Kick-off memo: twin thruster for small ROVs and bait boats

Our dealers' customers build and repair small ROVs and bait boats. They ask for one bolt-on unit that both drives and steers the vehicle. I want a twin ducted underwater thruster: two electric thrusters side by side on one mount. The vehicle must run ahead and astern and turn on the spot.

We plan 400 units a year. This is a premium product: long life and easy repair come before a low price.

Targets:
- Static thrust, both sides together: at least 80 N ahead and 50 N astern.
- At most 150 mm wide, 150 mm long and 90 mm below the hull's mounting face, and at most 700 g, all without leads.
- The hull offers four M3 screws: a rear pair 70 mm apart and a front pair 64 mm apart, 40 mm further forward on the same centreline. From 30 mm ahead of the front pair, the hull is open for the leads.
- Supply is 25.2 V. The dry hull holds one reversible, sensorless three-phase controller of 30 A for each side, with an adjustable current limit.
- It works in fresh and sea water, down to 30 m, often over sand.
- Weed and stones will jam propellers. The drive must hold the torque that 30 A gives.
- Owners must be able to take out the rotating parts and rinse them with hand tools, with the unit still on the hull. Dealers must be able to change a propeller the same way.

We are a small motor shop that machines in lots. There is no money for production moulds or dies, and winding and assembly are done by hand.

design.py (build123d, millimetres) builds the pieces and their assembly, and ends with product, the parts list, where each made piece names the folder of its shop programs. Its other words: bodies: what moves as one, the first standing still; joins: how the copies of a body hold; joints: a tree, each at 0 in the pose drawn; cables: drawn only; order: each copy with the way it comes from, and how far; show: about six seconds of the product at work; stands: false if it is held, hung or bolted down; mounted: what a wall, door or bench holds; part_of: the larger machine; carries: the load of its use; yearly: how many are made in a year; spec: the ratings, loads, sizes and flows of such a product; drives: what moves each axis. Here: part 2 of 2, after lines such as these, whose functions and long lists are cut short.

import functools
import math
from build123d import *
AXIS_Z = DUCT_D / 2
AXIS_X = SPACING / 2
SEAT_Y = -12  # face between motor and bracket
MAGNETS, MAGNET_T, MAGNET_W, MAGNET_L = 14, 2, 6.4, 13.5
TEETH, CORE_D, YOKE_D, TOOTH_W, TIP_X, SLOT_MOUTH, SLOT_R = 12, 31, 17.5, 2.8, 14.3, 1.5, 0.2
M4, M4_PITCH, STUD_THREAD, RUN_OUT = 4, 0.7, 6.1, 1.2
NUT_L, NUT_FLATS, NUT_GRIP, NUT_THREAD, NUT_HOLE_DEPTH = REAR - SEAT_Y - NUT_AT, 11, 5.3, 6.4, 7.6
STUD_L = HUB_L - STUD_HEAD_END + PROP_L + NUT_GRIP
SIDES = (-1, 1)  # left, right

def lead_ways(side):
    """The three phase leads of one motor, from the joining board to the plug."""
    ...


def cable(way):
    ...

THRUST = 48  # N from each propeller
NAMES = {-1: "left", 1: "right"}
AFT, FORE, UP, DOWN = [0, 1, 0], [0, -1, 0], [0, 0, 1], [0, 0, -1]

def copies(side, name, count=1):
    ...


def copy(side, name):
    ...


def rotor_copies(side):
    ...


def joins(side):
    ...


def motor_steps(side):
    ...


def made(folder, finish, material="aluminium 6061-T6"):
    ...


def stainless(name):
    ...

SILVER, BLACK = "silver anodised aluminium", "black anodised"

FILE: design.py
CERAMIC = {"bought": "BEARING 685", "material": "zirconia ceramic", "finish": "white ceramic"}
EPOXY = {"bought": "epoxy potting resin, two-part, mineral-filled, 1 W/m K, class H, for sea water", "material": "epoxy", "finish": "black plastic"}

product = {
    "name": "Twin ducted underwater thruster",
    "yearly": 400,
    "pieces": {
        "Frame": made("frame", SILVER),
        "Duct": made("duct", SILVER),
        "Motor bracket": made("motor_bracket", BLACK),
        "Stator base": made("stator_base", BLACK),
        "Joining board": made("joining_board", "green", "FR4"),
        "Grommet": made("grommet", "black rubber", "rubber EPDM"),
        "Rotor can": made("rotor_can", "black paint", "mild steel S235"),
        "Rotor cap": made("rotor_cap", BLACK),
        "Motor shaft": made("motor_shaft", "stainless steel", "stainless steel 316"),
        "Hub": made("hub", SILVER),
        "Propeller shaft": {**made("propeller_shaft", "stainless steel", "stainless steel 316"),
                            "threads": [{"male": True, "d": M4, "pitch": M4_PITCH, "from": [0, 0, STUD_L - STUD_THREAD], "to": [0, 0, STUD_L]}]},
        "Left propeller": made("left_propeller", SILVER),
        "Right propeller": made("right_propeller", SILVER),
        "Bullet nut": {**made("bullet_nut", SILVER), "threads": [{"male": False, "d": M4, "pitch": M4_PITCH, "from": [0, 0, 0], "to": [0, 0, NUT_THREAD]}]},
        "Stator core": {"bought": "outrunner stator core 3113, 12 slots, interlocked sheets, epoxy-coated, bore 14 with a flat", "material": "electrical steel", "finish": "green paint", "grams": 32},
        "Coil pair": {"bought": "enamelled copper wire 0.475 mm, class H, 2 x 27 turns", "material": "copper", "finish": "copper", "grams": 3.2},
        "Stator potting": {**EPOXY, "grams": 6.5},
        "Magnet potting": {**EPOXY, "grams": 2},
        "Magnet": {"bought": "neodymium arc magnet N45SH 13.5 x 6.4 x 2, nickel-plated", "material": "neodymium", "finish": "nickel", "grams": 1.3},
        "Bearing outer ring": CERAMIC,
        "Bearing inner ring": CERAMIC,
        "Shim": stainless("shim ring 5 x 7 x 0.2, stainless"),
        "E-clip": stainless("DIN6799 4"),
        "Washer": stainless("ISO7089 M3"),
        "Duct screw": stainless("ISO4762 M3x10"),
        "Bracket screw": stainless("ISO4762 M3x10"),
        "Motor screw": stainless("ISO4762 M3x10"),
        "Hub screw": stainless("ISO4762 M3x8"),
        "Set screw": stainless("ISO4026 M3x8"),
        "Plug": {"bought": "MR60 keyed three-pole plug, 30 A", "material": "PA6 with gilded brass pins", "finish": "black plastic", "grams": 6},
    },
    "bodies": {"frame": ["Frame-1"], **{f"{NAMES[s]} rotor": rotor_copies(s) for s in SIDES}},
    "joins": [j for s in SIDES for j in joins(s)],
    "joints": [{"name": f"{NAMES[s]} propeller", "type": "hinge", "on": "frame", "moves": f"{NAMES[s]} rotor", "at": [s * AXIS_X, SEAT_Y, AXIS_Z], "axis": [0, -s, 0]} for s in SIDES],
    # Direct drive, 330 rpm a volt: 8,400 rpm unloaded at 25.5 V, 0.5 N m at 18 A, and 0.78 N m at 30 A, where the core begins to saturate.
    # Full thrust takes about 5,600 rpm and 0.5 N m, with 18 A in the phases and 15 A from the supply. Positive turns drive ahead.
    "drives": [{"joint": f"{NAMES[s]} propeller", "by": [copies(s, "Coil pair", TEETH // 2)[0], copies(s, "Magnet", MAGNETS)[0]], "rated": 0.5, "peak": 0.78, "speed": 8400 * 6, "brake": False} for s in SIDES],
    # Supply: one rail of 25.2 V (six lithium cells in the vehicle), 60 A, through the vehicle's isolator, which is the stop, and a 20 A fuse for each side.
    # The winding has 0.2 ohm between leads and about 0.6 K/W to the water: it runs 45 K warm at 18 A and 60 K at 20 A, and bears 30 A for 10 s.
    # Each controller is therefore set to a phase current of 20 A, with 30 A for 5 s, and to cut out when its rotor stalls.
    # Left motor: reversible sensorless 30 A controller in the hull, Plug-1, three 16 AWG silicone leads, Joining board-1, Coil pairs 1 to 6 in star.
    # Right motor: a second such controller, Plug-2, three 16 AWG silicone leads, Joining board-2, Coil pairs 7 to 12 in star.
    # The unit has no brake, encoder, sensor or fan; the water that floods the motors cools them.
    "cables": [cable(way) for s in SIDES for way in lead_ways(s)],
    "order": [{"put": ["Frame-1"]}, *[step for s in SIDES for step in motor_steps(s)], {"put": ["Plug-1", "Plug-2"], "from": FORE, "travel": 15}],
    "show": [{"move": {"left propeller": left, "right propeller": right}, "seconds": 1.5, "steady": True} for left, right in ((900, 900), (1170, 1800), (2070, 900), (1080, 0))],
    "carries": [{"on": [copy(s, "Propeller")], "newtons": THRUST, "way": way} for s in SIDES for way in (FORE, AFT)],
    "stands": False,
    "mounted": ["Frame-1"],
    "part_of": "small ROV or bait boat",
    "spec": {
        "grams": 600,
        "size": [137, None, None],
        "volts": 25.2,
        "loads": [{"joint": f"{NAMES[s]} propeller", "newton_metres": 0.87} for s in SIDES],  # a jam: the most that 30 A could give
    },
}
